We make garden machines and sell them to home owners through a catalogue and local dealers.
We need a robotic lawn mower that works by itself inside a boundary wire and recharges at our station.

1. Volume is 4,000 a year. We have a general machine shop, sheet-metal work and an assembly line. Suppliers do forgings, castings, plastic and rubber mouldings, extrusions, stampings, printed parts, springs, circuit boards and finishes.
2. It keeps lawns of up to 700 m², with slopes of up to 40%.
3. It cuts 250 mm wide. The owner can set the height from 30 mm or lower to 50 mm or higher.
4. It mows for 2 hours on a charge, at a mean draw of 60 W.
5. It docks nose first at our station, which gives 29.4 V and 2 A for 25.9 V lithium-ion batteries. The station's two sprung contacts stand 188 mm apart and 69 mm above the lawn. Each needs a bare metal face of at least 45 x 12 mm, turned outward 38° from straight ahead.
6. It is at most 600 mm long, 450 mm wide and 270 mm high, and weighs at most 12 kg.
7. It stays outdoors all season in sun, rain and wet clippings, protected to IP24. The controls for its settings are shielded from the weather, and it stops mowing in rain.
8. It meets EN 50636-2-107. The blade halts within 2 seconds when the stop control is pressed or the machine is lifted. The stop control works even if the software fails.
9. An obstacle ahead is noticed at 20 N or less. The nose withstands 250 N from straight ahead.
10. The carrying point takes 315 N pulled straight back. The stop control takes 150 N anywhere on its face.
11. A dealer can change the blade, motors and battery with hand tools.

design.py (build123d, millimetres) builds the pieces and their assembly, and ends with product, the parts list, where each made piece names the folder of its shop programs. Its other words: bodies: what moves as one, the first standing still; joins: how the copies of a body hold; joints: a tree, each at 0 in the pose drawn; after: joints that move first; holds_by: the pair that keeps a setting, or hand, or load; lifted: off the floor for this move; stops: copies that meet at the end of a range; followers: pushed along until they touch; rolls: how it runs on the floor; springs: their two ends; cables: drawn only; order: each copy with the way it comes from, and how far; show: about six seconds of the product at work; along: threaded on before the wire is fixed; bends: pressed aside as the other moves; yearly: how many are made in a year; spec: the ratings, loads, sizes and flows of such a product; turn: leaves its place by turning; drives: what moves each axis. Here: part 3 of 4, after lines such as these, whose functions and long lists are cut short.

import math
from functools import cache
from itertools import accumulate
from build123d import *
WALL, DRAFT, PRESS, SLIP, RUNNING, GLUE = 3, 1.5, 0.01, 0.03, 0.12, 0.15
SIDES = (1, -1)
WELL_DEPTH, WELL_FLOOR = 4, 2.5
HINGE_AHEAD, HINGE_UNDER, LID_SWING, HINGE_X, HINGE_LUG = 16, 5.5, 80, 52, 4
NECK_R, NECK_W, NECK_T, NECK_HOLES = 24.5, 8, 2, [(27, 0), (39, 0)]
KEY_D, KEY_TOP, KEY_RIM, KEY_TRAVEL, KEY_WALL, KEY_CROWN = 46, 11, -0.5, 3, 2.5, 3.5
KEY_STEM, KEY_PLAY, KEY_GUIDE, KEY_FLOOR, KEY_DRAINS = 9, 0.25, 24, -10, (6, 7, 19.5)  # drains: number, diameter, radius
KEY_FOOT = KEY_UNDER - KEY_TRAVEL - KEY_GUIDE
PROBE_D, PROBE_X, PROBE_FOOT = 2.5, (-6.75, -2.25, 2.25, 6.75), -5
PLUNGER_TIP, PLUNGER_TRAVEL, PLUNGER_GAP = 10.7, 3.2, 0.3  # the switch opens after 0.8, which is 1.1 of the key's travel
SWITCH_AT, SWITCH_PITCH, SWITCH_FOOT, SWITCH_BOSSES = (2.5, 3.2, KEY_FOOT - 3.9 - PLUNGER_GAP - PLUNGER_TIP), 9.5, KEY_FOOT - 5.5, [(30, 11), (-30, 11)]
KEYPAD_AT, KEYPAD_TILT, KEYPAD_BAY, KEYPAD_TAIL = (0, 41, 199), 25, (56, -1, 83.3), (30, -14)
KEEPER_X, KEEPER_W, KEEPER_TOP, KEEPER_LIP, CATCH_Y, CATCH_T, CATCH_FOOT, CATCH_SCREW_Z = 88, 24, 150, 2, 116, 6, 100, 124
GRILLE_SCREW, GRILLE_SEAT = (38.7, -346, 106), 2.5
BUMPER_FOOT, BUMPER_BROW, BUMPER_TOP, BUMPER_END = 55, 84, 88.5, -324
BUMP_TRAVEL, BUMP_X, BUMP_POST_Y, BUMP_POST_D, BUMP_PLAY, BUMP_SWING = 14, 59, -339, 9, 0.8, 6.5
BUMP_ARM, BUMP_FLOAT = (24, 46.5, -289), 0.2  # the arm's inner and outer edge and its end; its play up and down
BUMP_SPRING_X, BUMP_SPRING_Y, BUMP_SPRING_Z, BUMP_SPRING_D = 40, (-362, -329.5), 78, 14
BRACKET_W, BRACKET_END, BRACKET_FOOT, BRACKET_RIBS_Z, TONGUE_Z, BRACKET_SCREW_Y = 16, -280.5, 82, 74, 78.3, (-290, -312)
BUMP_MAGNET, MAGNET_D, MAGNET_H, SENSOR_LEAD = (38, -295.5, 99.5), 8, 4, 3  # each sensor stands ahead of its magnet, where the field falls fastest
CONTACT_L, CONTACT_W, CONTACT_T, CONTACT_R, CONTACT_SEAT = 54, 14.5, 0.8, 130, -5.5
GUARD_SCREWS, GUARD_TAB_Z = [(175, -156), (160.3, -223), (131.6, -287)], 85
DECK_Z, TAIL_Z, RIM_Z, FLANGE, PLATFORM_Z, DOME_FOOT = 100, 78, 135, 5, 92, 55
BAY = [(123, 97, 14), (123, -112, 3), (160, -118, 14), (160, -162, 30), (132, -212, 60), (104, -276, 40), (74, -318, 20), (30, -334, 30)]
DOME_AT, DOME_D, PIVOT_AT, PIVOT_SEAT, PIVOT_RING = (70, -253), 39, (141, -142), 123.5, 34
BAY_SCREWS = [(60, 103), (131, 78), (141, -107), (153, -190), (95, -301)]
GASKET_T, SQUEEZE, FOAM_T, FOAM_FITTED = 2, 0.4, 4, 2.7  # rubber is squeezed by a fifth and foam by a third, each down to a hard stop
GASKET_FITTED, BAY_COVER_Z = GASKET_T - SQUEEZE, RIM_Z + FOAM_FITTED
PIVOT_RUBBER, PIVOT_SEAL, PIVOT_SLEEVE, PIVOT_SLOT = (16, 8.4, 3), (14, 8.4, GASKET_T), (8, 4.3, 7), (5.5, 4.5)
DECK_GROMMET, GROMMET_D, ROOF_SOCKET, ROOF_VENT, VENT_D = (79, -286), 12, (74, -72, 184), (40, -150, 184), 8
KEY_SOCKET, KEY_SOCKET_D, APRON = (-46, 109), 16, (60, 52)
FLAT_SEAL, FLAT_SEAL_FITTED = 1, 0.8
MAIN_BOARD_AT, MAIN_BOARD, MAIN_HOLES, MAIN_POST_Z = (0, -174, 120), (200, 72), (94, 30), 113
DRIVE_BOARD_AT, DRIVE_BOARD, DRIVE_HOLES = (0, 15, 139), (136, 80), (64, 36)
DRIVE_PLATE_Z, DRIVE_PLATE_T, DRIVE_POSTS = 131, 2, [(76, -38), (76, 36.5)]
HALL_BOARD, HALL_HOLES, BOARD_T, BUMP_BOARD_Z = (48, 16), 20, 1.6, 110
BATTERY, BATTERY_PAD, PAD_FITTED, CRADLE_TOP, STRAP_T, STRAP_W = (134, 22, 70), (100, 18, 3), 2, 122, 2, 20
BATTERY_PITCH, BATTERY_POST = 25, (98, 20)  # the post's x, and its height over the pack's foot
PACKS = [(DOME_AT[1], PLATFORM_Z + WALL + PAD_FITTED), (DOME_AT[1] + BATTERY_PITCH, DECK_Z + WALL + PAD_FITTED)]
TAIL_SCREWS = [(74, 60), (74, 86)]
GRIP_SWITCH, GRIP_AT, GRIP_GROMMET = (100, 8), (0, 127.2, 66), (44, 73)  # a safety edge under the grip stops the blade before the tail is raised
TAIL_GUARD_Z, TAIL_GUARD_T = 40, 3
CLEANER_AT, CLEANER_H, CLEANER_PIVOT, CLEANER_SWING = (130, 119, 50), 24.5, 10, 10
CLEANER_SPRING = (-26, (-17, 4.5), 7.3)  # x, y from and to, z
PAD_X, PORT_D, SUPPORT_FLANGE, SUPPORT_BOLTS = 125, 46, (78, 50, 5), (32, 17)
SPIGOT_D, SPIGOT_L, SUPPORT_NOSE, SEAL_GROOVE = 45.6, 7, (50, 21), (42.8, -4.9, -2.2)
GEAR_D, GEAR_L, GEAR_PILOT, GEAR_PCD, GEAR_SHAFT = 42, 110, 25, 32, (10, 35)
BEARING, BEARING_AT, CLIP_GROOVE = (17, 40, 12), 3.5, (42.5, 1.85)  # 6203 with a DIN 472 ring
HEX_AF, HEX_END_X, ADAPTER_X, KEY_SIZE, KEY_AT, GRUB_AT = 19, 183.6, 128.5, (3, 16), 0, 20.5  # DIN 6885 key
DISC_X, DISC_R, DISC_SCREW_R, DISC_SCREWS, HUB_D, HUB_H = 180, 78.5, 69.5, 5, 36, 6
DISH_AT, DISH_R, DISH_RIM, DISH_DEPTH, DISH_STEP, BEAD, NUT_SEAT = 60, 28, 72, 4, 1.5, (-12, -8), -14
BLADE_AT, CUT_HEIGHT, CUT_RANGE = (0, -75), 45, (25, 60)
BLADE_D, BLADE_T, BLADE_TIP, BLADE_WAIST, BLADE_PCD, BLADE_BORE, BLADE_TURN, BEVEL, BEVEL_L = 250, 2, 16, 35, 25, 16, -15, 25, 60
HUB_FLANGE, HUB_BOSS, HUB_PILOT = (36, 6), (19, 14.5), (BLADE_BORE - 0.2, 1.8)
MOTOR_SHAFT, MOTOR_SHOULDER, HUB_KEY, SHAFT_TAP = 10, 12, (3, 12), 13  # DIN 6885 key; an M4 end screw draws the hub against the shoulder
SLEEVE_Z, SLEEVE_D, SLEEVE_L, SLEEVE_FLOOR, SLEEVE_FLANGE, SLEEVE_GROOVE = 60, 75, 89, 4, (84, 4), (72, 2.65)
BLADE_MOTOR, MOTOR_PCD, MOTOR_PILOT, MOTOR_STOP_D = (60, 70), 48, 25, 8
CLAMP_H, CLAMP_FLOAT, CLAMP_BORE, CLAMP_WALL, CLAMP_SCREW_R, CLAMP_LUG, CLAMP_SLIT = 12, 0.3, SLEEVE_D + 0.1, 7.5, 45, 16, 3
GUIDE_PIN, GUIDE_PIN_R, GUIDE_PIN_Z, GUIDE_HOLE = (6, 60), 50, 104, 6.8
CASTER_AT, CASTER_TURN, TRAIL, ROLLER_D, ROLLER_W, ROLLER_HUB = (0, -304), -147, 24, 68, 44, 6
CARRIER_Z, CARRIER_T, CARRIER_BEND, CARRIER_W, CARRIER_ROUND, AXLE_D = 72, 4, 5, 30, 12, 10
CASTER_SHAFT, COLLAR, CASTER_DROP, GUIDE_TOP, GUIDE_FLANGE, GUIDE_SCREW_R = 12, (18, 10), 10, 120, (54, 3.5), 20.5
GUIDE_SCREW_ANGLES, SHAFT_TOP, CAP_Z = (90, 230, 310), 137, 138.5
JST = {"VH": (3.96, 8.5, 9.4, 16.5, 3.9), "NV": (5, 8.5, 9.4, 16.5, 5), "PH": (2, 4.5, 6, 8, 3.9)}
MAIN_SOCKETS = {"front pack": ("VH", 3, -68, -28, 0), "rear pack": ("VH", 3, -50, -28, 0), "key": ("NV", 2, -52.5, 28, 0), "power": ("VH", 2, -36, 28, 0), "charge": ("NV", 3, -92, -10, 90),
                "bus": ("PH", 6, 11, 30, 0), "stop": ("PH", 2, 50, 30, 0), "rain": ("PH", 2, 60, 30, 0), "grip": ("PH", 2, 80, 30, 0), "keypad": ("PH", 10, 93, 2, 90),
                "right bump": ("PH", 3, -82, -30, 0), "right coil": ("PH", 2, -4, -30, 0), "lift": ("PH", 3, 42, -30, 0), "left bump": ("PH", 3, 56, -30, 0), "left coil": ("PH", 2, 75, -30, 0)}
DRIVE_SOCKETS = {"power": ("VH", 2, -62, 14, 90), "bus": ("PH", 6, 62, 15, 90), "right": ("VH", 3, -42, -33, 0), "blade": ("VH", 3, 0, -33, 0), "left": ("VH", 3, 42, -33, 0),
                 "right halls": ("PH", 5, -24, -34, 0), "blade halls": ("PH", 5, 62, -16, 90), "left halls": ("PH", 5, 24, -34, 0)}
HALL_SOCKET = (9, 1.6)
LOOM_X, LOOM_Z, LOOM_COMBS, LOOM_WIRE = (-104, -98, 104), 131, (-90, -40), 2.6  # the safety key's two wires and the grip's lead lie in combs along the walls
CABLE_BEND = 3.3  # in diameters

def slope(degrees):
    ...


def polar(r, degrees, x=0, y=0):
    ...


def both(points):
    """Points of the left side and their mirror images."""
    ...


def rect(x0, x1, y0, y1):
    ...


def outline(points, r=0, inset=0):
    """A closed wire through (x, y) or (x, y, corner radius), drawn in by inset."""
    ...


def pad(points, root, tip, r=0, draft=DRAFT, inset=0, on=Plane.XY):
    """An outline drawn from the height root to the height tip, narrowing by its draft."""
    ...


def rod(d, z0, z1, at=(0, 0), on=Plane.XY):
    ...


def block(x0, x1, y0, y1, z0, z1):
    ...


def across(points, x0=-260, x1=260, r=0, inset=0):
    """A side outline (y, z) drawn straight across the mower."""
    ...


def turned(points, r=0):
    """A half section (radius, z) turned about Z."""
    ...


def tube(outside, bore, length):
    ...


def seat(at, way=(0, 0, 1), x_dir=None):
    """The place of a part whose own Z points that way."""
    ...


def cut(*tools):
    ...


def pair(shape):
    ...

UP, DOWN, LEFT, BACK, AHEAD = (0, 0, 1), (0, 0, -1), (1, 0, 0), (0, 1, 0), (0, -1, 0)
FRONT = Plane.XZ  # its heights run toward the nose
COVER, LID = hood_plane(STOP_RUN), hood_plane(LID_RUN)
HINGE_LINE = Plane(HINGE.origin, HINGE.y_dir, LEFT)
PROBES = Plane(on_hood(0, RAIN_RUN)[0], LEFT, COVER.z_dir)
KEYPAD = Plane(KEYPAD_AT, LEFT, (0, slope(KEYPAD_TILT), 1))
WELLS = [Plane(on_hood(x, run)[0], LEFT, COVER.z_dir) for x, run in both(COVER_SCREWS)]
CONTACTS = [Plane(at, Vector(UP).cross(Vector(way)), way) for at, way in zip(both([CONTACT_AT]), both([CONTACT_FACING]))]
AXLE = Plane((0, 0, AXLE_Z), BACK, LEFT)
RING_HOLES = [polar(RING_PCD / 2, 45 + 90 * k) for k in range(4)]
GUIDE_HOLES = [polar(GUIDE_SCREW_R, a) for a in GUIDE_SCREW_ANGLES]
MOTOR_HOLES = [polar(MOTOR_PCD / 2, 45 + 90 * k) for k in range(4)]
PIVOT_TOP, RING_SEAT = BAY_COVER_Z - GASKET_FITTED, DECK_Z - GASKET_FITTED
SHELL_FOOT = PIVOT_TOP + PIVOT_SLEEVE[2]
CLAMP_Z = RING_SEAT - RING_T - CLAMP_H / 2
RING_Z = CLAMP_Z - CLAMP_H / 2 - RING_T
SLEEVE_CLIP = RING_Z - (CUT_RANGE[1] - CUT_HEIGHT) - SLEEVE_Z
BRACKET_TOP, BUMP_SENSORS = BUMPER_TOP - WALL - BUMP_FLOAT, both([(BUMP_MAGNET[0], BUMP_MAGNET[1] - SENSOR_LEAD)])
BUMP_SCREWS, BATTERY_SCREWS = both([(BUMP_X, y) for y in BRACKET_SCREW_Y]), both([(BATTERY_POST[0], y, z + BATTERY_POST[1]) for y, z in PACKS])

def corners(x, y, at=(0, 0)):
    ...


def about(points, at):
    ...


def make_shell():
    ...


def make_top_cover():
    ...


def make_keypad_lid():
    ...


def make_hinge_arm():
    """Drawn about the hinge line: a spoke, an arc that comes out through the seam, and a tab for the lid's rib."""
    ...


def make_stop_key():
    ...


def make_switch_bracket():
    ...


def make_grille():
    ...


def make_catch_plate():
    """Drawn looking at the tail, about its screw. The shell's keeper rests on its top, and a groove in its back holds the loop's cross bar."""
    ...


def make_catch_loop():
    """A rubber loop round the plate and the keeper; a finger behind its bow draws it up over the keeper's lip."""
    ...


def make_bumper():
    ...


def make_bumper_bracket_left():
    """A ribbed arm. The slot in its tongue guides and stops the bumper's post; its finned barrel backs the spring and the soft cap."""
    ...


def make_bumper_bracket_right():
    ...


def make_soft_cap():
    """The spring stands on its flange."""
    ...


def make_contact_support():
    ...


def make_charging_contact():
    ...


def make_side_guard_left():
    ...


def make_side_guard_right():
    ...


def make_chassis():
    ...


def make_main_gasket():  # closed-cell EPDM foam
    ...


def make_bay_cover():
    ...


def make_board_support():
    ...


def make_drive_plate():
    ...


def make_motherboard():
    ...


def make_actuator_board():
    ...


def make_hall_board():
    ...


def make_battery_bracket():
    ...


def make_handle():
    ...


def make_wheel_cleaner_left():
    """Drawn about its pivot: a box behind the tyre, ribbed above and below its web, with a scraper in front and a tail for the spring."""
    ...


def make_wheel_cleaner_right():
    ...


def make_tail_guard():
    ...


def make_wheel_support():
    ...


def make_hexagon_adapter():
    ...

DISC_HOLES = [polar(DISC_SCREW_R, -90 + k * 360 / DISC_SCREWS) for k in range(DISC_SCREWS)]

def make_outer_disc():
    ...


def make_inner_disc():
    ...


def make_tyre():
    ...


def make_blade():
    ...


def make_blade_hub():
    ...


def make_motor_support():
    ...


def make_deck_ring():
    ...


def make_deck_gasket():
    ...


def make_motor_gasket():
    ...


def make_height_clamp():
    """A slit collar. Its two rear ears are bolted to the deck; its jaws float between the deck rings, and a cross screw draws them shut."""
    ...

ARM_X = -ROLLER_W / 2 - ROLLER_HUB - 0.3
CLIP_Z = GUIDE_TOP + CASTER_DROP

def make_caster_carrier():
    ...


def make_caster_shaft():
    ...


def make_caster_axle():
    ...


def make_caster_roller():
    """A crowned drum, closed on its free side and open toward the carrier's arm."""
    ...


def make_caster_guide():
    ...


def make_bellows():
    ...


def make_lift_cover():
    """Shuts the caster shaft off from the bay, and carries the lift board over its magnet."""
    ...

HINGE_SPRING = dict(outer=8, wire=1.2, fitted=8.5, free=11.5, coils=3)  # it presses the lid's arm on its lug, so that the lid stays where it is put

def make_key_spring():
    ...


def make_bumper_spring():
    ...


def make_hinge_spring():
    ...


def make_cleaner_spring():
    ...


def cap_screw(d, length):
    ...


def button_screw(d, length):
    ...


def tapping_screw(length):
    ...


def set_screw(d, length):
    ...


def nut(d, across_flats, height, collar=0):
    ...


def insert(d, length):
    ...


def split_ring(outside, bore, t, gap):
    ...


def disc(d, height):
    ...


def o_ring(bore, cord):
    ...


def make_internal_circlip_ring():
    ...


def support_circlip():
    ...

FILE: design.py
def grommet():
    """Its cone is pushed through the wall; its skin closes round the cable."""
    r = GROMMET_D / 2
    with BuildPart() as part:
        add(turned([(1.4, 2), (r + 2.5, 2, 1), (r + 2.5, 0), (r, 0), (r, -WALL), (r + 0.7, -WALL), (r - 1, -WALL - 2.5), (r - 2.5, -WALL - 2.5), (r - 2.5, 0.5), (1.4, 0.5)]))
    return part.part


def plug_section(series, ways):
    """A row of contacts with a key along one side."""
    pitch, width = JST[series][:2]
    l, w = (pitch * (ways - 1) + 2.7) / 2, width / 2 - 0.6
    return [(-l, -w), (-0.8, -w), (-0.8, -w - 0.6), (0.8, -w - 0.6), (0.8, -w), (l, -w), (l, w), (-l, w)]


def socket(series, ways):
    pitch, width, height, _, ends = JST[series]
    with BuildPart() as part:
        Box(pitch * (ways - 1) + ends, width, height, align=(Align.CENTER, Align.CENTER, Align.MIN))
        cut(pad(plug_section(series, ways), 1.5, height, draft=0))
    return part.part


def plug(series, ways):
    pitch, width, _, mated, ends = JST[series]
    with BuildPart() as part:
        add(pad(plug_section(series, ways), 1.5, mated, draft=0, inset=-PRESS))
        with Locations((0, 0, mated)):
            Box(pitch * (ways - 1) + ends - 0.1, width, 1.5, align=(Align.CENTER, Align.CENTER, Align.MAX))
    return part.part


def gear_motor_case():
    """Its mounting face lies at z = 0: three planetary stages, then the brushless motor and its Hall cap, slim enough for the leads to pass the port."""
    r = GEAR_D / 2
    with BuildPart() as case:
        add(turned([(GEAR_SHAFT[0] / 2 + 0.03, 2), (GEAR_PILOT / 2 - 0.03, 2), (GEAR_PILOT / 2 - 0.03, 0), (r, 0), (r, -12), (r - 0.4, -12), (r - 0.4, -50), (r, -50), (r, -58), (r - 1, -58),
                    (r - 1, -61), (r, -61), (r, 22 - GEAR_L), (r - 4, 22 - GEAR_L), (r - 4, -GEAR_L, 2), (0, -GEAR_L), (0, -20), (GEAR_SHAFT[0] / 2 + 0.03, -20)]))
        with PolarLocations(GEAR_PCD / 2, 4, 45):
            Hole(1.5, 8)
    return case.part


KEY_FROM = ADAPTER_X + KEY_AT - PAD_X + SPIGOT_L


def parallel_key(size, start):
    """DIN 6885 A, as it lies in a 10 mm shaft."""
    with BuildPart() as key:
        with BuildSketch(Plane.YZ.offset(GEAR_SHAFT[0] / 2 - 1.8)):
            with Locations((0, start + size[1] / 2)):
                SlotOverall(size[1], size[0], rotation=90)
        extrude(amount=size[0])
    return key.part


def gear_motor_shaft():
    with BuildPart() as shaft:
        add(rod(GEAR_SHAFT[0] - SLIP, -20, GEAR_SHAFT[1]))
        chamfer(shaft.edges().sort_by(Axis.Z)[-1], 0.5)
        cut(parallel_key(KEY_SIZE, KEY_FROM))
    return shaft.part


MOTOR_Z, HUB_Z = SLEEVE_Z + SLEEVE_FLOOR + GASKET_FITTED, CUT_HEIGHT + BLADE_T
SHAFT_END, HUB_KEY_FROM = HUB_Z - HUB_PILOT[1] + 0.5 - MOTOR_Z, HUB_Z + 1 - MOTOR_Z

def blade_motor_case():
    r, length = BLADE_MOTOR[0] / 2, BLADE_MOTOR[1]
    with BuildPart() as case:
        add(turned([(MOTOR_SHOULDER / 2 + 0.03, -3), (MOTOR_PILOT / 2 - 0.05, -3), (MOTOR_PILOT / 2 - 0.05, 0), (r, 0), (r, 10), (r - 0.6, 10), (r - 0.6, length - 14), (r, length - 14),
                    (r, length - 3, 3), (12, length - 3), (11, length), (0, length), (0, 40), (MOTOR_SHOULDER / 2 + 0.03, 40)]))
        cut(*(rod(5, 0, 9, at) for at in MOTOR_HOLES))
    return case.part


def blade_motor_shaft():
    r, shoulder = (MOTOR_SHAFT - SLIP) / 2, HUB_Z + HUB_BOSS[1] - MOTOR_Z
    with BuildPart() as shaft:
        add(turned([(0, SHAFT_END), (r - 0.5, SHAFT_END), (r, SHAFT_END + 0.5), (r, shoulder), (MOTOR_SHOULDER / 2, shoulder), (MOTOR_SHOULDER / 2, 40), (0, 40)]))
        cut(parallel_key(HUB_KEY, HUB_KEY_FROM), rod(4, SHAFT_END, SHAFT_END + SHAFT_TAP))
    return shaft.part


def battery_pack():
    with BuildPart() as pack:
        with BuildSketch():
            RectangleRounded(*BATTERY[:2], 9)
        extrude(amount=BATTERY[2])
    return pack.part


def battery_pad():
    with BuildPart() as foam:
        Box(*BATTERY_PAD, align=(Align.CENTER, Align.CENTER, Align.MIN))
    return foam.part


def boundary_coil():
    with BuildPart() as part:
        add(turned([(0, 0), (8, 0), (8, 8), (7.3, 8), (7.3, 25), (8, 25), (8, 28), (0, 28)]))
    return part.part


KEYPAD_HEADER = seat((*KEYPAD_TAIL, 0), DOWN, LEFT)


def membrane_keypad():
    with BuildPart() as keypad:
        with BuildSketch():
            with Locations((0, 5)):
                RectangleRounded(102, 72, 6)
        extrude(amount=0.8)
        add(KEYPAD_HEADER * socket("PH", 10))
        with BuildSketch(Plane.XY.offset(0.8)):
            with Locations((0, 19)):
                with GridLocations(24, 0, 4, 1):
                    Circle(8)
            with Locations((0, -11)):
                with GridLocations(16, 0, 5, 1):
                    Circle(2)
        extrude(amount=0.6)
    return keypad.part


def switch_case():
    with BuildPart() as case:
        add(block(-9.9, 9.9, -4.4, 7.3, 0, 6.4))
        cut(*(rod(2.35, 0, 6.4, at) for at in both([(SWITCH_PITCH / 2, 0)])), rod(2.7, -8, PLUNGER_TRAVEL - 6.1, (-2.5, 3.2), FRONT))
    return case.part


def switch_plunger():
    with BuildPart() as plunger:
        add(rod(2.6, -PLUNGER_TIP, -6.1, (-2.5, 3.2), FRONT))
    return plunger.part


def grip_switch():
    """It hangs from its adhesive face."""
    length, size = GRIP_SWITCH
    with BuildPart() as edge:
        add(across([(-size / 2, 0), (-size / 2, -size, 3.5), (size / 2, -size, 3.5), (size / 2, 0)], -length / 2, length / 2))
    return edge.part


CLIP_D, CLIP_W, CLIP_T, CLIP_REACH = 6, 10, 1.2, 11  # the cable, the band, and from the cable's axis to the screw


def loom_clip():
    """Drawn closed, about its screw; the cable runs along x."""
    with BuildPart() as clip:
        with BuildSketch(Plane.YZ):
            add(Face(outline(rect(-5, CLIP_REACH, 0, 2 * CLIP_T))))
            with Locations((CLIP_REACH, CLIP_D / 2 + CLIP_T)):
                Circle(CLIP_D / 2 + CLIP_T)
                Circle(CLIP_D / 2, mode=Mode.SUBTRACT)
        extrude(amount=CLIP_W / 2, both=True)
        Hole(2.2)
    return clip.part


def weld_stud():
    with BuildPart() as stud:
        add([rod(5.5, 0, 1), rod(4, 1, 20)])
    return stud.part


def ring_terminal():
    with BuildPart() as terminal:
        add([rod(8, 0, 0.8), block(-11, -3, -2, 2, 0, 0.8), rod(3.4, -14, -9, (0, 1.7), Plane.YZ)])
        Hole(2.15)
    return terminal.part


def key_socket():
    with BuildPart() as socket:
        add(turned([(0, -14), (KEY_SOCKET_D / 2, -14), (KEY_SOCKET_D / 2, 0), (11, 0), (11, 2), (5, 2), (5, -9), (0, -9)]))
        add(pair(block(3.2, 3.8, -2, 2, -19, -14)))  # tabs for push-on terminals
    return socket.part


def roof_socket():
    """An M12 socket to IEC 61076-2-101, fitted from the front; the seat of its flange lies at z = 0."""
    with BuildPart() as socket:
        add(turned([(0, -19), (4, -19), (4, -15), (8, -15), (8, 0), (10, 0), (10, 3.6), (9.6, 4), (6, 4), (6, -5.5), (0, -5.5)]))
    return socket.part


PLUG_BEND, PLUG_ARM = 21.5, 29


def shell_plug():
    """An angled M12 plug, drawn as it sits in its socket; its leads leave toward the nose."""
    with BuildPart() as plug:
        add([turned([(0, -4.5), (5.6, -4.5), (6, -4.1), (6, 4), (10, 4), (10, 9.5), (9.5, 9.5), (9.5, PLUG_BEND), (0, PLUG_BEND)]), rod(18.8, 0, PLUG_ARM, (0, PLUG_BEND), FRONT)])
        with Locations((0, 0, PLUG_BEND)):
            Sphere(9.5)
    return plug.part


def safety_key():
    with BuildPart() as key:
        add([turned([(0, -8), (5 + PRESS, -8), (5 + PRESS, 2), (8.5, 2), (8.5, 9, 2), (4, 10), (3.5, 13, 1), (0, 13)])])
    return key.part


# ---------------------------------------------------------------- where everything stands
def raised(place, z, at=(0, 0), flip=False):
    return place * seat((*at[:2], z), DOWN if flip else UP, LEFT)


def over(points, z):
    return [seat((*at[:2], z), UP, LEFT) for at in points]


def under(points, z):
    return [seat((*at[:2], z), DOWN, LEFT) for at in points]


AXLES = [AXLE.location, Rot(0, 0, 180) * AXLE.location]
SUPPORTS, GEARS, ADAPTERS, WHEELS = ([axle * Pos(0, 0, x) for axle in AXLES] for x in (PAD_X, PAD_X - SPIGOT_L, ADAPTER_X, DISC_X))
CUTTER = Pos(*BLADE_AT)
SPINDLE = CUTTER * Rot(0, 0, BLADE_TURN)
CASTER = Pos(*CASTER_AT) * Rot(0, 0, CASTER_TURN)
CASTER_AXLE = CASTER * seat((ARM_X, TRAIL, ROLLER_D / 2), LEFT, BACK)
TOP = COVER.location
SWITCH = TOP * seat(SWITCH_AT, AHEAD, LEFT)
STUDS = [plane.location for plane in CONTACTS]
CONTACT_BACK = CONTACT_SEAT - WALL
TERMINALS = [raised(stud, CONTACT_BACK - 4, flip=True) * Rot(0, 0, turn) for stud, turn in zip(STUDS, (180, 0))]  # each lies between two nuts, so no plastic bears its contact pressure
CLEANERS = [Pos(*at) for at in both([CLEANER_AT])]
TAIL_PORT = seat((KEY_SOCKET[0], BAY[0][1] - (RIM_Z - KEY_SOCKET[1]) * slope(DRAFT), KEY_SOCKET[1]), (0, 1, -slope(DRAFT)), LEFT)
LIFT_BOARD = Pos(*CASTER_AT, CAP_Z + 4)
BUMP_BOARDS = [Pos(*at, BUMP_BOARD_Z) * Rot(0, 0, -90 * side) for at, side in zip(BUMP_SENSORS, SIDES)]
CLAMP_SEAT = CUTTER * Pos(0, -CLAMP_SCREW_R, CLAMP_Z)
RING_SCREWS, BUMP_POSTS = about(RING_HOLES, BLADE_AT), both([(BUMP_X, BUMP_POST_Y)])
MAIN_SCREWS, DRIVE_SCREWS = corners(*MAIN_HOLES, MAIN_BOARD_AT), corners(*DRIVE_HOLES, DRIVE_BOARD_AT)
MOTOR_SCREWS = about(MOTOR_HOLES, BLADE_AT)
ROOF_PORT, KEYPAD_PORT = Pos(*ROOF_SOCKET), KEYPAD.location * KEYPAD_HEADER
BRACKET_SEATS = [raised(TOP, SWITCH_FOOT - 1, at, True) for at in SWITCH_BOSSES]
LOOM_CLIP = BRACKET_SEATS[1] * Rot(0, 0, 180)


def on_hinge(x, places=((0, 0),), inward=False):
    """Places on the left and the right hinge, x from the middle; their Z points outward or inward."""
    return [raised(HINGE_LINE.location, side * x, at, (side < 0) != inward) for side in SIDES for at in places]


CATCHES = [seat(at, (0, 1, -slope(0.6)), (-1, 0, 0)) for at in both([(KEEPER_X, CATCH_Y, CATCH_SCREW_Z)])]
BUMP_SPRINGS = both([(BUMP_SPRING_X, BUMP_SPRING_Y[0], BUMP_SPRING_Z)])
CLEANER_SPRINGS = both([(CLEANER_AT[0] + CLEANER_SPRING[0], CLEANER_AT[1] + CLEANER_SPRING[1][0] + 0.1, CLEANER_AT[2] + CLEANER_SPRING[2])])
PORTS = {(board, name): (series, ways, Pos(*at) * Pos(x, y, BOARD_T) * Rot(0, 0, turn))
         for board, at, sockets in (("Motherboard-1", MAIN_BOARD_AT, MAIN_SOCKETS), ("Actuator board-1", DRIVE_BOARD_AT, DRIVE_SOCKETS)) for name, (series, ways, x, y, turn) in sockets.items()}
PORTS |= {(board, "out"): ("PH", 3, at * seat((HALL_SOCKET[0], HALL_SOCKET[1] - 3, BOARD_T + JST["PH"][1] / 2), BACK, (-1, 0, 0)))
          for board, at in zip(("Lift board-1", "Bump board-1", "Bump board-2"), [LIFT_BOARD, *BUMP_BOARDS])}


def ports(series, ways):
    return {key: port[2] for key, port in PORTS.items() if port[:2] == (series, ways)}


if __name__ == "__main__":
    short_screw, long_screw, insert_m4, washer_m4, large_washer = tapping_screw(9.5), tapping_screw(13), insert(4, 8), tube(9, 4.3, 0.8), tube(14, 3.7, 1)
    lock_nut, magnet, hall_board, deck_ring = nut(4, 7, 3.2, 1.8), disc(MAGNET_D, MAGNET_H), make_hall_board(), make_deck_ring()

    def each(part, places):
        return [place * part for place in places]

    assembly = Compound(children=[
        Location() * make_chassis(),  # Chassis-1
        *each(insert_m4, under(RING_SCREWS, RING_SEAT)),  # Deck insert
        *each(insert_m4, under(both(TAIL_SCREWS), TAIL_Z)),  # Handle insert
        *each(insert_m4, over(MAIN_SCREWS, MAIN_POST_Z)),  # Board insert
        *each(insert_m4, [seat(catch.position, BACK) for catch in CATCHES]),  # Catch insert
        *each(insert(5, 10), under(BUMP_SCREWS, BUMPER_TOP + BUMP_FLOAT)),  # Bumper insert
        *each(insert(5, 5), [raised(s, 0, at) for s in SUPPORTS for at in corners(*SUPPORT_BOLTS)]),  # Support insert
        *each(grommet(), over(both([DECK_GROMMET]), DECK_Z + WALL) + over([GRIP_GROMMET], TAIL_Z + WALL)),  # Grommet
        *each(gear_motor_case(), GEARS),  # Wheel gear motor
        *each(gear_motor_shaft(), GEARS),  # Gear motor shaft
        *each(parallel_key(KEY_SIZE, KEY_FROM), GEARS),  # Shaft key
        *each(make_wheel_support(), SUPPORTS),  # Wheel support
        *each(o_ring(42.5, 2), [raised(s, sum(SEAL_GROOVE[1:]) / 2) for s in SUPPORTS]),  # Support seal
        *each(cap_screw(3, 10), [raised(s, -2, polar(GEAR_PCD / 2, 45 + 90 * k)) for s in SUPPORTS for k in range(4)]),  # Gear screw
        *each(tube(BEARING[1], 24.5, BEARING[2]), [raised(s, BEARING_AT) for s in SUPPORTS]),  # Wheel bearing outer ring
        *each(tube(24.4, BEARING[0], BEARING[2]), [raised(s, BEARING_AT) for s in SUPPORTS]),  # Wheel bearing inner ring
        *each(make_internal_circlip_ring(), [raised(s, BEARING_AT + BEARING[2] + 0.05) for s in SUPPORTS]),  # Bearing circlip
        *each(make_hexagon_adapter(), ADAPTERS),  # Hexagon adapter
        *each(set_screw(4, 5), [a * seat((0, -GEAR_SHAFT[0] / 2 - 5, GRUB_AT), AHEAD) for a in ADAPTERS]),  # Adapter grub screw
        *each(cap_screw(5, 10), [raised(s, SUPPORT_FLANGE[2], at) for s in SUPPORTS for at in corners(*SUPPORT_BOLTS)]),  # Support screw
        *each(make_outer_disc(), WHEELS),  # Outer wheel disc
        *each(make_tyre(), WHEELS),  # Tyre
        *each(make_inner_disc(), WHEELS),  # Inner wheel disc
        *each(button_screw(4, 20), [raised(w, 0, at) for w in WHEELS for at in DISC_HOLES]),  # Disc screw
        *each(lock_nut, [raised(w, NUT_SEAT, at, True) for w in WHEELS for at in DISC_HOLES]),  # Disc nut
        *each(tube(16, 8.4, 1.6), [raised(w, HUB_H) for w in WHEELS]),  # Wheel washer
        *each(cap_screw(8, 12), [raised(w, HUB_H + 1.6) for w in WHEELS]),  # Wheel screw
        Pos(0, BLADE_AT[1] - GUIDE_PIN_R, GUIDE_PIN_Z) * disc(*GUIDE_PIN),  # Guide pin-1
        raised(CUTTER, SLEEVE_Z) * make_motor_support(),  # Motor support-1
        raised(CUTTER, SLEEVE_Z + SLEEVE_FLOOR) * make_motor_gasket(),  # Motor gasket-1
        raised(CUTTER, MOTOR_Z) * blade_motor_case(),  # Blade motor-1
        raised(SPINDLE, MOTOR_Z) * blade_motor_shaft(),  # Blade motor shaft-1
        *each(tube(10, 5.3, 1), under(MOTOR_SCREWS, SLEEVE_Z)),  # Motor washer
        *each(cap_screw(5, 12), under(MOTOR_SCREWS, SLEEVE_Z - 1)),  # Motor screw
        raised(CUTTER, DECK_Z - GASKET_T) * make_deck_gasket(),  # Deck gasket-1
        *each(deck_ring, [raised(CUTTER, CLAMP_Z + CLAMP_H / 2), raised(CUTTER, RING_Z)]),  # Deck ring
        raised(CUTTER, CLAMP_Z) * make_height_clamp(),  # Height clamp-1
        CLAMP_SEAT * seat((CLAMP_LUG, 0, 0), LEFT) * cap_screw(5, 30),  # Clamp screw-1
        *each(tube(8, 4.3, CLAMP_H), over(RING_SCREWS[2:], CLAMP_Z - CLAMP_H / 2)),  # Ring spacer
        *each(cap_screw(4, 25), under(RING_SCREWS, RING_Z)),  # Ring screw
        raised(CUTTER, SLEEVE_Z + SLEEVE_CLIP - 2.55) * support_circlip(),  # Support circlip-1
        raised(SPINDLE, MOTOR_Z) * parallel_key(HUB_KEY, HUB_KEY_FROM),  # Hub key-1
        raised(SPINDLE, HUB_Z) * make_blade_hub(),  # Blade hub-1
        raised(SPINDLE, HUB_Z - HUB_PILOT[1], flip=True) * tube(12, 4.3, 1),  # Hub washer-1
        raised(SPINDLE, HUB_Z - HUB_PILOT[1] - 1, flip=True) * button_screw(4, 12),  # Hub screw-1
        raised(SPINDLE, CUT_HEIGHT) * make_blade(),  # Blade-1
        *each(cap_screw(4, 8), [raised(SPINDLE, CUT_HEIGHT, polar(BLADE_PCD / 2, 90 * k), True) for k in range(4)]),  # Blade screw
        Pos(*CASTER_AT, DECK_Z) * make_caster_guide(),  # Caster guide-1
        *each(long_screw, under(about(GUIDE_HOLES, CASTER_AT), DECK_Z - GUIDE_FLANGE[1])),  # Guide screw
        Pos(*CASTER_AT, DECK_Z - GUIDE_FLANGE[1]) * make_bellows(),  # Bellows-1
        raised(CASTER, CARRIER_Z + CARRIER_T) * make_caster_shaft(),  # Caster shaft-1
        raised(CASTER, SHAFT_TOP - MAGNET_H) * magnet,  # Lift magnet-1
        raised(CASTER, CLIP_Z) * split_ring(18.5, 9, 1.1, 7.6),  # Caster clip-1
        CASTER * make_caster_carrier(),  # Caster carrier-1
        raised(CASTER, CARRIER_Z, flip=True) * tube(16, 8.4, 1.6),  # Carrier washer-1
        raised(CASTER, CARRIER_Z - 1.6, flip=True) * button_screw(8, 16),  # Carrier screw-1
        CASTER_AXLE * make_caster_axle(),  # Caster axle-1
        raised(CASTER_AXLE, 0.3 + ROLLER_HUB + ROLLER_W / 2) * make_caster_roller(),  # Caster roller-1
        raised(CASTER_AXLE, -CARRIER_T, flip=True) * button_screw(6, 12),  # Axle screw-1
        Pos(*CASTER_AT, DECK_Z + WALL - SQUEEZE / 2) * tube(30, 22, GASKET_T),  # Lift cover seal-1
        Pos(*CASTER_AT, CAP_Z) * make_lift_cover(),  # Lift cover-1
        LIFT_BOARD * hall_board,  # Lift board-1
        *each(long_screw, [raised(LIFT_BOARD, BOARD_T, at) for at in both([(HALL_HOLES, 0)])]),  # Lift board screw
        *each(hall_board, BUMP_BOARDS),  # Bump board
        *each(short_screw, [raised(board, BOARD_T, at) for board in BUMP_BOARDS for at in both([(HALL_HOLES, 0)])]),  # Bump board screw
        Location() * make_bumper(),  # Bumper-1
        *each(magnet, over(both([BUMP_MAGNET]), BUMP_MAGNET[2] - MAGNET_H)),  # Bump magnet
        *each(make_contact_support(), STUDS),  # Contact support
        *each(make_charging_contact(), STUDS),  # Charging contact
        *each(weld_stud(), [raised(s, 0, flip=True) for s in STUDS]),  # Contact stud
        *each(washer_m4, [raised(s, CONTACT_BACK, flip=True) for s in STUDS]),  # Contact washer
        *each(nut(4, 7, 3.2), [raised(s, CONTACT_BACK - 0.8, flip=True) for s in STUDS]),  # Contact nut
        *each(ring_terminal(), TERMINALS),  # Ring terminal
        *each(lock_nut, [raised(terminal, 0.8) for terminal in TERMINALS]),  # Terminal nut
        *each(make_bumper_spring(), [seat(at, BACK) for at in BUMP_SPRINGS]),  # Bumper spring
        *each(make_soft_cap(), [seat((x, BUMP_SPRING_Y[1], z), AHEAD) for x, _, z in BUMP_SPRINGS]),  # Soft cap
        Location() * make_bumper_bracket_left(),  # Left bumper bracket-1
        Location() * make_bumper_bracket_right(),  # Right bumper bracket-1
        *each(button_screw(5, 20), under(BUMP_SCREWS, BRACKET_FOOT)),  # Bracket screw
        *each(large_washer, under(BUMP_POSTS, TONGUE_Z - BUMP_FLOAT)),  # Post washer
        *each(short_screw, under(BUMP_POSTS, TONGUE_Z - BUMP_FLOAT - 1)),  # Post screw
        *each(boundary_coil(), over(both([DOME_AT]), DOME_FOOT + WALL)),  # Boundary coil
        Pos(*MAIN_BOARD_AT[:2], MAIN_POST_Z) * make_board_support(),  # Board support-1
        Pos(*MAIN_BOARD_AT) * make_motherboard(),  # Motherboard-1
        *each(cap_screw(4, 16), over(MAIN_SCREWS, MAIN_BOARD_AT[2] + BOARD_T)),  # Motherboard screw
        Pos(0, 0, DRIVE_PLATE_Z) * make_drive_plate(),  # Actuator plate-1
        *each(tube(4.2, 3, DRIVE_BOARD_AT[2] - DRIVE_PLATE_Z), over(DRIVE_SCREWS, DRIVE_PLATE_Z)),  # Standoff
        *each(long_screw, over(both(DRIVE_POSTS), DRIVE_PLATE_Z + DRIVE_PLATE_T)),  # Plate screw
        Pos(*DRIVE_BOARD_AT) * make_actuator_board(),  # Actuator board-1
        *each(tube(7, 3.2, 0.5), over(DRIVE_SCREWS, DRIVE_BOARD_AT[2] + BOARD_T)),  # Board washer
        *each(cap_screw(3, 10), over(DRIVE_SCREWS, DRIVE_BOARD_AT[2] + BOARD_T + 0.5)),  # Actuator board screw
        *each(socket("VH", 2), ports("VH", 2).values()),  # VH2 socket
        *each(plug("VH", 2), ports("VH", 2).values()),  # VH2 plug
        *each(socket("VH", 3), ports("VH", 3).values()),  # VH3 socket
        *each(plug("VH", 3), ports("VH", 3).values()),  # VH3 plug
        *each(socket("NV", 2), ports("NV", 2).values()),  # NV2 socket
        *each(plug("NV", 2), ports("NV", 2).values()),  # NV2 plug
        *each(socket("NV", 3), ports("NV", 3).values()),  # NV3 socket
        *each(plug("NV", 3), ports("NV", 3).values()),  # NV3 plug
        *each(socket("PH", 2), ports("PH", 2).values()),  # PH2 socket
        *each(plug("PH", 2), ports("PH", 2).values()),  # PH2 plug
        *each(socket("PH", 3), ports("PH", 3).values()),  # PH3 socket
        *each(plug("PH", 3), ports("PH", 3).values()),  # PH3 plug
        *each(socket("PH", 5), ports("PH", 5).values()),  # PH5 socket
        *each(plug("PH", 5), ports("PH", 5).values()),  # PH5 plug
        *each(socket("PH", 6), ports("PH", 6).values()),  # PH6 socket
        *each(plug("PH", 6), ports("PH", 6).values()),  # PH6 plug
        *each(socket("PH", 10), ports("PH", 10).values()),  # PH10 socket
        *each(plug("PH", 10), ports("PH", 10).values()),  # PH10 plug
        *each(battery_pad(), [Pos(0, y, z - PAD_FITTED) for y, z in PACKS]),  # Battery pad
        *each(battery_pack(), [Pos(0, *at) for at in PACKS]),  # Battery
        *each(make_battery_bracket(), [Pos(0, *at) * Rot(0, 0, turn) for at in PACKS for turn in (0, 180)]),  # Battery bracket
        *each(long_screw, [Pos(x, y, z + STRAP_T) for x, y, z in BATTERY_SCREWS]),  # Battery screw
        *each(tube(22, KEY_SOCKET_D, FLAT_SEAL), [raised(port, (FLAT_SEAL_FITTED - FLAT_SEAL) / 2) for port in (TAIL_PORT, ROOF_PORT)]),  # Socket seal
        raised(TAIL_PORT, FLAT_SEAL_FITTED) * key_socket(),  # Key socket-1
        raised(TAIL_PORT, -WALL * (1 + slope(DRAFT)), flip=True) * nut(KEY_SOCKET_D, 19, 3),  # Socket nut-1
        raised(TAIL_PORT, FLAT_SEAL_FITTED) * safety_key(),  # Safety key-1
        Pos(0, 0, RIM_Z) * make_main_gasket(),  # Main gasket-1
        *each(tube(*PIVOT_SEAL), over(both([PIVOT_AT]), PIVOT_TOP - SQUEEZE / 2)),  # Pivot seal
        *each(tube(*PIVOT_SLEEVE), over(both([PIVOT_AT]), PIVOT_TOP)),  # Pivot sleeve
        Location() * make_bay_cover(),  # Bay cover-1
        Pos(*ROOF_VENT) * disc(14, 0.3),  # Vent membrane-1
        raised(ROOF_PORT, FLAT_SEAL_FITTED) * roof_socket(),  # Roof socket-1
        raised(ROOF_PORT, -WALL, flip=True) * nut(16, 19, 3),  # Roof socket nut-1
        raised(ROOF_PORT, FLAT_SEAL_FITTED) * shell_plug(),  # Shell plug-1
        *each(long_screw, over(both(BAY_SCREWS), BAY_COVER_Z + WALL)),  # Bay screw
        *each(tube(*PIVOT_RUBBER), over(both([PIVOT_AT]), BAY_COVER_Z + WALL)),  # Pivot rubber
        Location() * make_shell(),  # Shell-1
        *each(insert_m4, under(both([PIVOT_AT]), SHELL_FOOT)),  # Shell insert
        *each(washer_m4, under(both([PIVOT_AT]), PIVOT_SEAT)),  # Pivot washer
        *each(cap_screw(4, 30), under(both([PIVOT_AT]), PIVOT_SEAT - 0.8)),  # Pivot screw
        Location() * make_grille(),  # Grille-1
        *each(short_screw, [seat((x, y + GRILLE_SEAT, z), BACK) for x, y, z in both([GRILLE_SCREW])]),  # Grille screw
        KEYPAD.location * membrane_keypad(),  # Keypad-1
        KEYPAD_PORT * plug("PH", 10),  # Keypad plug-1
        TOP * make_top_cover(),  # Top cover-1
        *each(short_screw, [raised(well.location, -WELL_DEPTH - WELL_FLOOR, flip=True) for well in WELLS]),  # Cover screw
        *each(disc(PROBE_D, 16), [raised(PROBES.location, PROBE_FOOT, (x, 0)) for x in PROBE_X]),  # Rain probe
        raised(TOP, KEY_FLOOR + KEY_WALL) * make_key_spring(),  # Key spring-1
        TOP * make_stop_key(),  # Stop key-1
        raised(TOP, KEY_FOOT, flip=True) * large_washer,  # Key washer-1
        raised(TOP, KEY_FOOT - 1, flip=True) * long_screw,  # Key screw-1
        TOP * make_switch_bracket(),  # Switch bracket-1
        LOOM_CLIP * loom_clip(),  # Loom clip-1
        *each(long_screw, [BRACKET_SEATS[0], raised(LOOM_CLIP, 2 * CLIP_T)]),  # Switch bracket screw
        SWITCH * switch_case(),  # Stop switch-1
        SWITCH * switch_plunger(),  # Stop switch plunger-1
        *each(cap_screw(2, 10), [raised(SWITCH, 6.4, at) for at in both([(SWITCH_PITCH / 2, 0)])]),  # Switch screw
        *each(nut(2, 4, 1.6), [raised(SWITCH, -1, at, True) for at in both([(SWITCH_PITCH / 2, 0)])]),  # Switch nut
        LID.location * make_keypad_lid(),  # Keypad lid-1
        *each(make_hinge_arm(), [raised(HINGE_LINE.location, x) for x in (HINGE_X, -HINGE_X - NECK_T)]),  # Hinge arm
        *each(button_screw(3, 10), on_hinge(HINGE_X + NECK_T, NECK_HOLES)),  # Arm screw
        *each(nut(3, 5.5, 2.4, 1.6), on_hinge(HINGE_X - WALL, NECK_HOLES, True)),  # Arm nut
        *each(make_hinge_spring(), on_hinge(HINGE_X + NECK_T)),  # Hinge spring
        *each(button_screw(4, 20), on_hinge(HINGE_X + NECK_T + HINGE_SPRING["fitted"])),  # Hinge screw
        *each(lock_nut, on_hinge(HINGE_X - HINGE_LUG, inward=True)),  # Hinge nut
        Location() * make_side_guard_left(),  # Left side guard-1
        Location() * make_side_guard_right(),  # Right side guard-1
        *each(long_screw, under(both(GUARD_SCREWS), GUARD_TAB_Z - WALL)),  # Side guard screw
        *each(make_catch_plate(), CATCHES),  # Catch plate
        *each(make_catch_loop(), CATCHES),  # Catch loop
        *each(button_screw(4, 12), [raised(seat(catch.position, BACK), CATCH_T - 1) for catch in CATCHES]),  # Catch screw
        Location() * make_handle(),  # Handle-1
        Pos(*GRIP_AT) * grip_switch(),  # Grip switch-1
        CLEANERS[0] * make_wheel_cleaner_left(),  # Left wheel cleaner-1
        CLEANERS[1] * make_wheel_cleaner_right(),  # Right wheel cleaner-1
        *each(make_cleaner_spring(), [seat(at, BACK) for at in CLEANER_SPRINGS]),  # Cleaner spring
        *each(large_washer, [raised(c, -0.2, flip=True) for c in CLEANERS]),  # Cleaner washer
        *each(long_screw, [raised(c, -1.2, flip=True) for c in CLEANERS]),  # Cleaner screw
        Pos(0, 0, TAIL_GUARD_Z) * make_tail_guard(),  # Rear guard-1
        *each(button_screw(4, 45), under(both(TAIL_SCREWS), TAIL_GUARD_Z)),  # Rear guard screw
    ])


# ---------------------------------------------------------------- the product
def made(folder, material, finish, **more):
    return {"folder": folder, "material": material, "finish": finish, **more}

def bought(name, material=None, finish=None, grams=None, **more):
    return {"bought": name, **{k: v for k, v in dict(material=material, finish=finish, grams=grams).items() if v}, **more}


def thread(d, pitch, start, end, male=False):
    return {"male": male, "d": d, "pitch": pitch, "from": list(start), "to": list(end)}


def copies(name, count, first=1):
    return [f"{name}-{k}" for k in range(first, first + count)]


def of_side(name, count, k):
    """The copies of the left (k = 0) or the right (k = 1) side."""
    return copies(name, count, 1 + k * count)


def spot(place, *point):
    return list((place * Pos(*point)).position)


def put(names, way=None, travel=30, **more):
    step = {"put": [names] if isinstance(names, str) else names, **more}
    return {**step, "from": list(way), "travel": travel} if way is not None else step


def group(name, *steps):
    return {"group": name, "steps": list(steps)}


GLOSS, SATIN, MATT = "#141416 gloss plastic", "#232325 plastic", "#1c1c1d plastic"
STEEL, BRIGHT = "stainless steel 304", "stainless steel"
GEAR_MOTOR = "brushless planetary gear motor 42 mm, 24 V 30 W, 3 stages 100:1, 41 rpm, 4.5 N m, with Hall sensors"
CUTTER_MOTOR = "brushless motor 60 mm, 24 V 80 W, 3000 rpm, 0.25 N m, with Hall sensors and two sealed ball bearings"
STOP_SWITCH = "sealed long-stroke snap-action switch IP67, 20 x 10 x 6.4, 3 A 30 V, opens after 0.8 of 3.2 travel, with potted leads"
OUTWARD, KEY_UP = [Vector(side, 0, 0) for side in SIDES], COVER.z_dir
CONTACT_STACK = ("Contact washer", "Contact nut", "Ring terminal", "Terminal nut")


def drive_steps(k):
    one, out = lambda name: f"{name}-{k + 1}", OUTWARD[k]
    return [
        group(one("hub"), put(one("Hexagon adapter")), put([one("Wheel bearing outer ring"), one("Wheel bearing inner ring")], -out)),
        group(one("drive"), put([one("Wheel gear motor"), one("Gear motor shaft")]), put(one("Shaft key"), (0, SIDES[k], 0)), put(one("Wheel support"), out, 60),
              put(of_side("Gear screw", 4, k), out, 50), put(one("Support seal"), in_place="opened"), put("@" + one("hub"), out, 40), put(one("Bearing circlip"), out, 50), put(one("Adapter grub screw"), DOWN)),
        put("@" + one("drive"), out, 170), put(of_side("Support screw", 4, k), out)]


def wheel_steps(k):
    one, out = lambda name: f"{name}-{k + 1}", OUTWARD[k]
    return [
        group(one("wheel"), put(one("Outer wheel disc")), put(one("Tyre"), -out, 50), put(one("Inner wheel disc"), -out, 40), put(of_side("Disc nut", DISC_SCREWS, k), -out),
              put(of_side("Disc screw", DISC_SCREWS, k), out)),
        put("@" + one("wheel"), out, 70), put(one("Wheel washer"), out), put(one("Wheel screw"), out)]


def contact_steps(k):
    one, out = lambda name: f"{name}-{k + 1}", CONTACTS[k].z_dir
    return [put(one("Contact support"), out), group(one("contact"), put(one("Charging contact")), put(one("Contact stud"), -out)), put("@" + one("contact"), out),
            *(put(one(name), -out, 13) for name in CONTACT_STACK)]


def bracket_steps(k):
    one = lambda name: f"{name}-{k + 1}"
    return [group(one("bracket"), put(f"{('Left', 'Right')[k]} bumper bracket-1"), put(one("Soft cap"), AHEAD, 15), put(one("Bumper spring"), AHEAD, 35)), put("@" + one("bracket"), DOWN, 50)]


def arm_steps(k):
    return [put(f"Hinge arm-{k + 1}", OUTWARD[k], 4), put(of_side("Arm screw", 2, k), OUTWARD[k]), put(of_side("Arm nut", 2, k), -OUTWARD[k], 12)]


def hinge_steps(k):
    return [put(f"Hinge spring-{k + 1}", -KEY_UP), put(f"Hinge screw-{k + 1}", OUTWARD[k]), put(f"Hinge nut-{k + 1}", -OUTWARD[k], 12)]


def mounted(key, half):
    series, ways, _ = PORTS[key]
    return f"{series}{ways} {half}-{list(ports(series, ways)).index(key) + 1}"


def board_steps(board):
    keys = [key for key in PORTS if key[0] == board]
    return [group(board, put(board), put([mounted(key, "socket") for key in keys], UP, 20)), put("@" + board, UP, 60),
            put([mounted(key, "plug") for key in keys], Plane(PORTS[keys[0]][2]).z_dir, 18)]


def wheel_body(k):
    names = ("Gear motor shaft", "Shaft key", "Wheel bearing inner ring", "Hexagon adapter", "Adapter grub screw", "Outer wheel disc", "Tyre", "Inner wheel disc", "Wheel washer", "Wheel screw")
    return [f"{name}-{k + 1}" for name in names] + of_side("Disc screw", DISC_SCREWS, k) + of_side("Disc nut", DISC_SCREWS, k)


def lead(d, colour, *corners):
    """A cable along straight runs with round bends. A corner may name the body that carries it."""
    points, bodies = [Vector(p[:3]) for p in corners], [p[3] if len(p) > 3 else "chassis" for p in corners]
    ways = [(b - a).normalized() for a, b in zip(points, points[1:])]
    stations = [(bodies[0], points[0], ways[0])]
    for body, corner, a, b in zip(bodies[1:], points[1:], ways, ways[1:]):
        reach = CABLE_BEND * d * slope(a.get_angle(b) / 2)
        stations += [(body, corner - a * reach, a), (body, corner + b * reach, b)]
    stations.append((bodies[-1], points[-1], ways[-1]))
    return {"d": d, "finish": f"{colour} plastic", "through": [[body, *([round(v, 2) for v in vector] for vector in rest)] for body, *rest in stations]}


def pin(board, name, number=None):
    """Where a wire, or the whole cable, leaves a plug."""
    series, ways, place = PORTS[board, name]
    return spot(place, (number - (ways + 1) / 2) * JST[series][0] if number else 0, 0, JST[series][3])


def main_pin(name, z, number=None):
    """From a plug on the motherboard straight up to the height z."""
    at = pin("Motherboard-1", name, number)
    return [at, (*at[:2], z)]


def drive_pin(name, z, number=None):
    """From the height z straight down into a plug on the actuator board."""
    at = pin("Actuator board-1", name, number)
    return [(*at[:2], z), at]


def pack_wires(k, d, colour):
    """Return, thermistor or plus of both packs: the rear one's straight out of its back, the front one's round their right ends."""
    (front, _), (rear, _), half, z = *PACKS, BATTERY[1] / 2, 162 - 4 * k
    to_rear = main_pin("rear pack", 160, k)[::-1]
    return [lead(d, colour, (to_rear[0][0], rear + half, 160), *to_rear),
            lead(d, colour, (-45, front - half, z), (-45, front - half - 10, z), (-78, front - half - 10, z), (-78, rear + 8, z), *main_pin("front pack", z, k)[::-1])]


def key_wire(k):
    """Through the combs along the right wall, across the tail and down onto a tab of the key socket."""
    x, y, tab = LOOM_X[k], 82 - 8 * k, spot(TAIL_PORT, 3.5 * SIDES[k], -2, -16.5)
    return lead(LOOM_WIRE, "red", *main_pin("key", 148 + 4 * k, k + 1), (x, -130, 146 + 2 * k), (x, LOOM_COMBS[0] - 10, LOOM_Z), (x, y, LOOM_Z), (tab[0], y, LOOM_Z), tab)


def grip_lead():
    """Level along the hollow of the handle's left leg, up through the tail's floor, and forward through the combs along the left wall."""
    (x, y), z = GRIP_GROMMET, GRIP_AT[2] - 3
    return lead(LOOM_WIRE, "black", (GRIP_SWITCH[0] / 2, GRIP_AT[1], z), (72, 124, z), (72, 104, z), (66.7, 94, z), (66.7, y, z), (x, y, z), (x, y, LOOM_Z), (LOOM_X[2], y, LOOM_Z),
                (LOOM_X[2], LOOM_COMBS[0] - 20, LOOM_Z), (LOOM_X[2], -135, 139), *main_pin("grip", 139)[::-1])


def wheel_leads(name, side):
    """Phases and Hall signals, from the rear end of a gear motor."""
    runs = ((3.5, "black", name, 26, 42, -44, 170), (3, "grey", f"{name} halls", 13, 33, -40, 160))
    return [lead(d, colour, (side * x, -14.7, 113.5), (side * x, -27, 120.6), (side * out, y, 128), (side * out, y, top), *drive_pin(port, top)) for d, colour, port, x, out, y, top in runs]


def blade_lead(d, colour, name, start, *corners):
    """It rises out of the motor support in an arch, which takes up the cutting height's travel."""
    x, y = about([start], BLADE_AT)[0]
    return lead(d, colour, (x, y, MOTOR_Z + BLADE_MOTOR[1] - 3, "cutter carriage"), (x, y, 172), *corners, *drive_pin(name, corners[-1][2]))


def charging_lead(colour, k, number, *corners):
    """From a contact in a bow that takes up the bumper's stroke, up through the deck, and round the packs' right ends."""
    side, (x, y) = SIDES[k], DECK_GROMMET
    return lead(2.8, colour, (*spot(TERMINALS[k], -14, 0, 1.7), "bumper"), (*spot(TERMINALS[k], -24, 0, 1.7), "bumper"), (side * 98, -294, 66), (side * x, y, 78), (side * x, y, 116),
                *corners, *main_pin("charge", corners[-1][2], number)[::-1])


def coil_lead(name, side, *corners):
    """It rises between the two packs' brackets."""
    x, y, gap = side * (DOME_AT[0] + 5), DOME_AT[1] + 4, DOME_AT[1] + BATTERY_PITCH / 2
    return lead(3, "black", (x, y, DOME_FOOT + WALL + 28), (x, y, 93), (x, gap, 108), (x, gap, 140), *corners, *main_pin(f"{name} coil", 140)[::-1])


def roof_lead(d, colour, name, number, aside, drop, high, low):
    """From the motherboard to the roof socket. It hangs in a loop, so that the bay cover can be lifted and its plugs pulled."""
    x, y, z = spot(ROOF_PORT, *aside, FLAT_SEAL_FITTED - 19)
    return lead(d, colour, *main_pin(name, high, number), (x, drop, high), (x, drop + 22, low), (x, y, low), (x, y, z))


def shell_loom():
    """From the shell's plug to its clip, in a loop over the bay cover: the shell can stand beside the mower while the plug is screwed on."""
    start, end = spot(ROOF_PORT, 0, -PLUG_ARM, FLAT_SEAL_FITTED + PLUG_BEND), from_clip(0, 0)
    return lead(CLIP_D, "black", start, (start[0], -115, start[2]), (start[0], -185, 190), (-72, -185, 190), (-72, *end[1:]), end)


def from_clip(aside, up):
    return spot(LOOM_CLIP, -CLIP_W / 2, CLIP_REACH + aside, CLIP_D / 2 + CLIP_T - up)


def shell_wire(k, *corners):
    """From the loom's clip round the left end of the switch bracket."""
    start = from_clip(-1.6, 1.3 * (k - 1.5))
    _, y, z = COVER.to_local_coords(Vector(start))
    return lead(1.3, SHELL_WIRES[k][1], start, spot(TOP, 42, y, z), spot(TOP, 42, SWITCH_AT[1] - 3.2 - 30 * (k // 2), z), *corners)


def keypad_lead():
    start, (x, y, z) = from_clip(1.1, 0), spot(KEYPAD_PORT, 0, 0, JST["PH"][3] + 8)
    return lead(3.6, "grey", start, (x, *start[1:]), (x, y - 20, z), (x, y, z), spot(KEYPAD_PORT, 0, 0, JST["PH"][3]))


def sensor_lead(board, name, reach, *corners):
    """Supply, signal and return of a Hall board, in one jacket."""
    series, _, place = PORTS[board, "out"]
    return lead(3.5, "grey", pin(board, "out"), spot(place, 0, 0, JST[series][3] + reach), *corners, *main_pin(name, corners[-1][2])[::-1])


def probe_foot(k, aside=0):
    return spot(PROBES.location, PROBE_X[k], aside, PROBE_FOOT - abs(aside))


SHELL_WIRES = [("stop", "red"), ("stop", "black"), ("rain", "blue"), ("rain", "blue")]

# Rails: 25.9 V from the two packs through a 10 A fuse and then the safety key, behind which lies all that can move; the shunts hold the three motors to 8 A in all.
#   29.4 V 2 A from the charging contacts joins ahead of the key, through a 3 A fuse, a transistor that the controller switches by the packs' thermistors and voltage, and a diode.
#   On each main board 5 V 3 A from a TPS5430, and from that 3.3 V 0.8 A from an AMS1117.
#   The motherboard's TPS5430 is fed from behind the key or from the charging contacts, through a diode each, so its controller runs in the dock on flat packs too.
# Wheel motors (2 A peak) and blade motor (6 A peak): a three-phase bridge with gate drivers and a shunt each on the actuator board, by the black leads;
#   their Hall sensors, on 5 V, by the grey leads. The motherboard feeds that board by a red and a black wire, and commands it over CAN.
# Stop switch: its closed contact feeds a self-holding pair, which raises WHEELS_ON and BLADE_ON in the CAN lead; without them no high-side transistor conducts.
#   Only the keypad's start key sets the pair again, and neither controller can. The lift signal and the grip switch short out BLADE_ON alone.
# Lift board, two bump boards, grip switch, boundary coils, rain probes, keypad and the packs' thermistors: one lead each to an input of the motherboard's STM32.
#   The stop switch, the rain probes and the keypad take 14 of the roof socket's 17 contacts.
# Crimped sleeves and push-on terminals at the probes, the stop switch and the key socket aren't drawn
# The lift magnet's north pole faces away from its sensor, whose output is then low; it rises as the caster drops, and the lift transistor conducts.
CABLES = [
    *(wire for k, (d, colour) in enumerate(((2.6, "black"), (1.3, "yellow"), (2.6, "red")), 1) for wire in pack_wires(k, d, colour)),
    key_wire(0), key_wire(1), grip_lead(),
    *(lead(2.6, colour, *main_pin("power", 158, k), (4 * k - 92, -100 + 4 * k, 160), (4 * k - 92, 29 - 4 * k, 164 + 3 * k), *drive_pin("power", 164 + 3 * k, k)) for k, colour in ((1, "red"), (2, "black"))),
    lead(3.5, "violet", *main_pin("bus", 143), (86, -130, 143), (86, 23, 161), *drive_pin("bus", 161)),
    *wheel_leads("left", 1), *wheel_leads("right", -1),
    blade_lead(4, "black", "blade", (-12, -20), (-6, -45, 172)),
    blade_lead(3, "grey", "blade halls", (14, -18), (62, -50, 160)),
    charging_lead("red", 0, 3, (66, -281, 142), (-84, -279, 142), (-86, -230, 153)),
    charging_lead("black", 1, 1, (-89, -262, 136), (-92, -230, 149)),
    coil_lead("left", 1),
    coil_lead("right", -1, (-75, -212, 140), (-24, -212, 140)),
    sensor_lead("Lift board-1", "lift", 25, (82, -272, 146), (82, -211, 146), (60, -211, 146)),
    sensor_lead("Bump board-1", "left bump", 13, (58, -270, 128), (86, -268, 136), (86, -216, 150)),
    sensor_lead("Bump board-2", "right bump", 13, (-60, -270, 122), (-82, -268, 126), (-82, -232, 142)),
    *(roof_lead(1.3, colour, name, k % 2 + 1, (1.4 * (k - 1.5), 1.8), -124, 152 - k, 117) for k, (name, colour) in enumerate(SHELL_WIRES)),
    roof_lead(3.6, "grey", "keypad", None, (0, -1.6), -118, 158, 123),
    shell_loom(), keypad_lead(),
    *(shell_wire(k, spot(SWITCH, 9.9, 2.2 + 1.3 * k, 3.2)) for k in (0, 1)),
    *(shell_wire(k, spot(PROBES.location, PROBE_X[probe], 0, PROBE_FOOT - 8), probe_foot(probe)) for k, probe in ((2, 0), (3, 3))),
    *(lead(0.8, "blue", probe_foot(k), probe_foot(k, aside), probe_foot(k + 2, aside), probe_foot(k + 2)) for k, aside in ((0, -3), (1, 3))),
]

product = {
    "name": "Robotic lawn mower",
    "yearly": 4000,
    "pieces": {
        "Shell": made("shell", "ASA", GLOSS),
        "Top cover": made("top_cover", "ASA", SATIN),
        "Keypad lid": made("keypad_lid", "ASA", SATIN),
        "Hinge arm": made("hinge_arm", STEEL, BRIGHT),
        "Hinge spring": made("hinge_spring", STEEL, BRIGHT),
        "Stop key": made("stop_key", "ASA", "#d81e2c plastic"),
        "Key spring": made("key_spring", STEEL, BRIGHT),
        "Switch bracket": made("switch_bracket", STEEL, BRIGHT),
        "Grille": made("grille", "ASA", SATIN),
        "Catch plate": made("catch_plate", "PA6-GF30", MATT),
        "Catch loop": made("catch_loop", "rubber EPDM", "black rubber"),
        "Bumper": made("bumper", "ASA", SATIN),
        "Left bumper bracket": made("bumper_bracket_left", "PA6-GF30", MATT),
        "Right bumper bracket": made("bumper_bracket_right", "PA6-GF30", MATT),
        "Soft cap": made("soft_cap", "rubber EPDM", "black rubber"),
        "Bumper spring": made("bumper_spring", STEEL, BRIGHT),
        "Contact support": made("contact_support", "PA6-GF30", MATT),
        "Charging contact": made("charging_contact", STEEL, BRIGHT),
        "Left side guard": made("side_guard_left", "ASA", SATIN),
        "Right side guard": made("side_guard_right", "ASA", SATIN),
        "Chassis": made("chassis", "ABS", MATT),
        "Main gasket": made("main_gasket", "foam", "black foam"),
        "Bay cover": made("bay_cover", "ABS", MATT),
        "Board support": made("board_support", "ABS", "grey plastic"),
        "Motherboard": made("motherboard", "FR4", "green"),
        "Actuator plate": made("actuator_plate", "aluminium 5052-H32", "aluminium"),
        "Actuator board": made("actuator_board", "FR4", "green"),
        "Lift board": made("hall_board", "FR4", "green"),
        "Bump board": made("hall_board", "FR4", "green"),
        "Battery bracket": made("battery_bracket", STEEL, BRIGHT),
        "Handle": made("handle", "PA6-GF30", MATT),
        "Left wheel cleaner": made("wheel_cleaner_left", "PA6-GF30", MATT),
        "Right wheel cleaner": made("wheel_cleaner_right", "PA6-GF30", MATT),
        "Cleaner spring": made("cleaner_spring", STEEL, BRIGHT),
        "Rear guard": made("rear_guard", "aluminium 5052-H32", "black paint"),
        "Wheel support": made("wheel_support", "aluminium A380", "aluminium"),
        "Hexagon adapter": made("hexagon_adapter", "stainless steel 303", BRIGHT),
        "Outer wheel disc": made("outer_disc", "PA6-GF30", SATIN),
        "Inner wheel disc": made("inner_disc", "PA6-GF30", MATT),
        "Tyre": made("tyre", "rubber EPDM", "black rubber"),
        "Motor support": made("motor_support", "aluminium A380", "aluminium"),
        "Motor gasket": made("motor_gasket", "rubber EPDM", "black rubber"),
        "Deck gasket": made("deck_gasket", "rubber EPDM", "black rubber"),
        "Deck ring": made("deck_ring", "steel DC01", "black paint"),
        "Height clamp": made("height_clamp", "aluminium A380", "aluminium"),
        "Blade hub": made("blade_hub", "aluminium 6061-T6", "aluminium"),
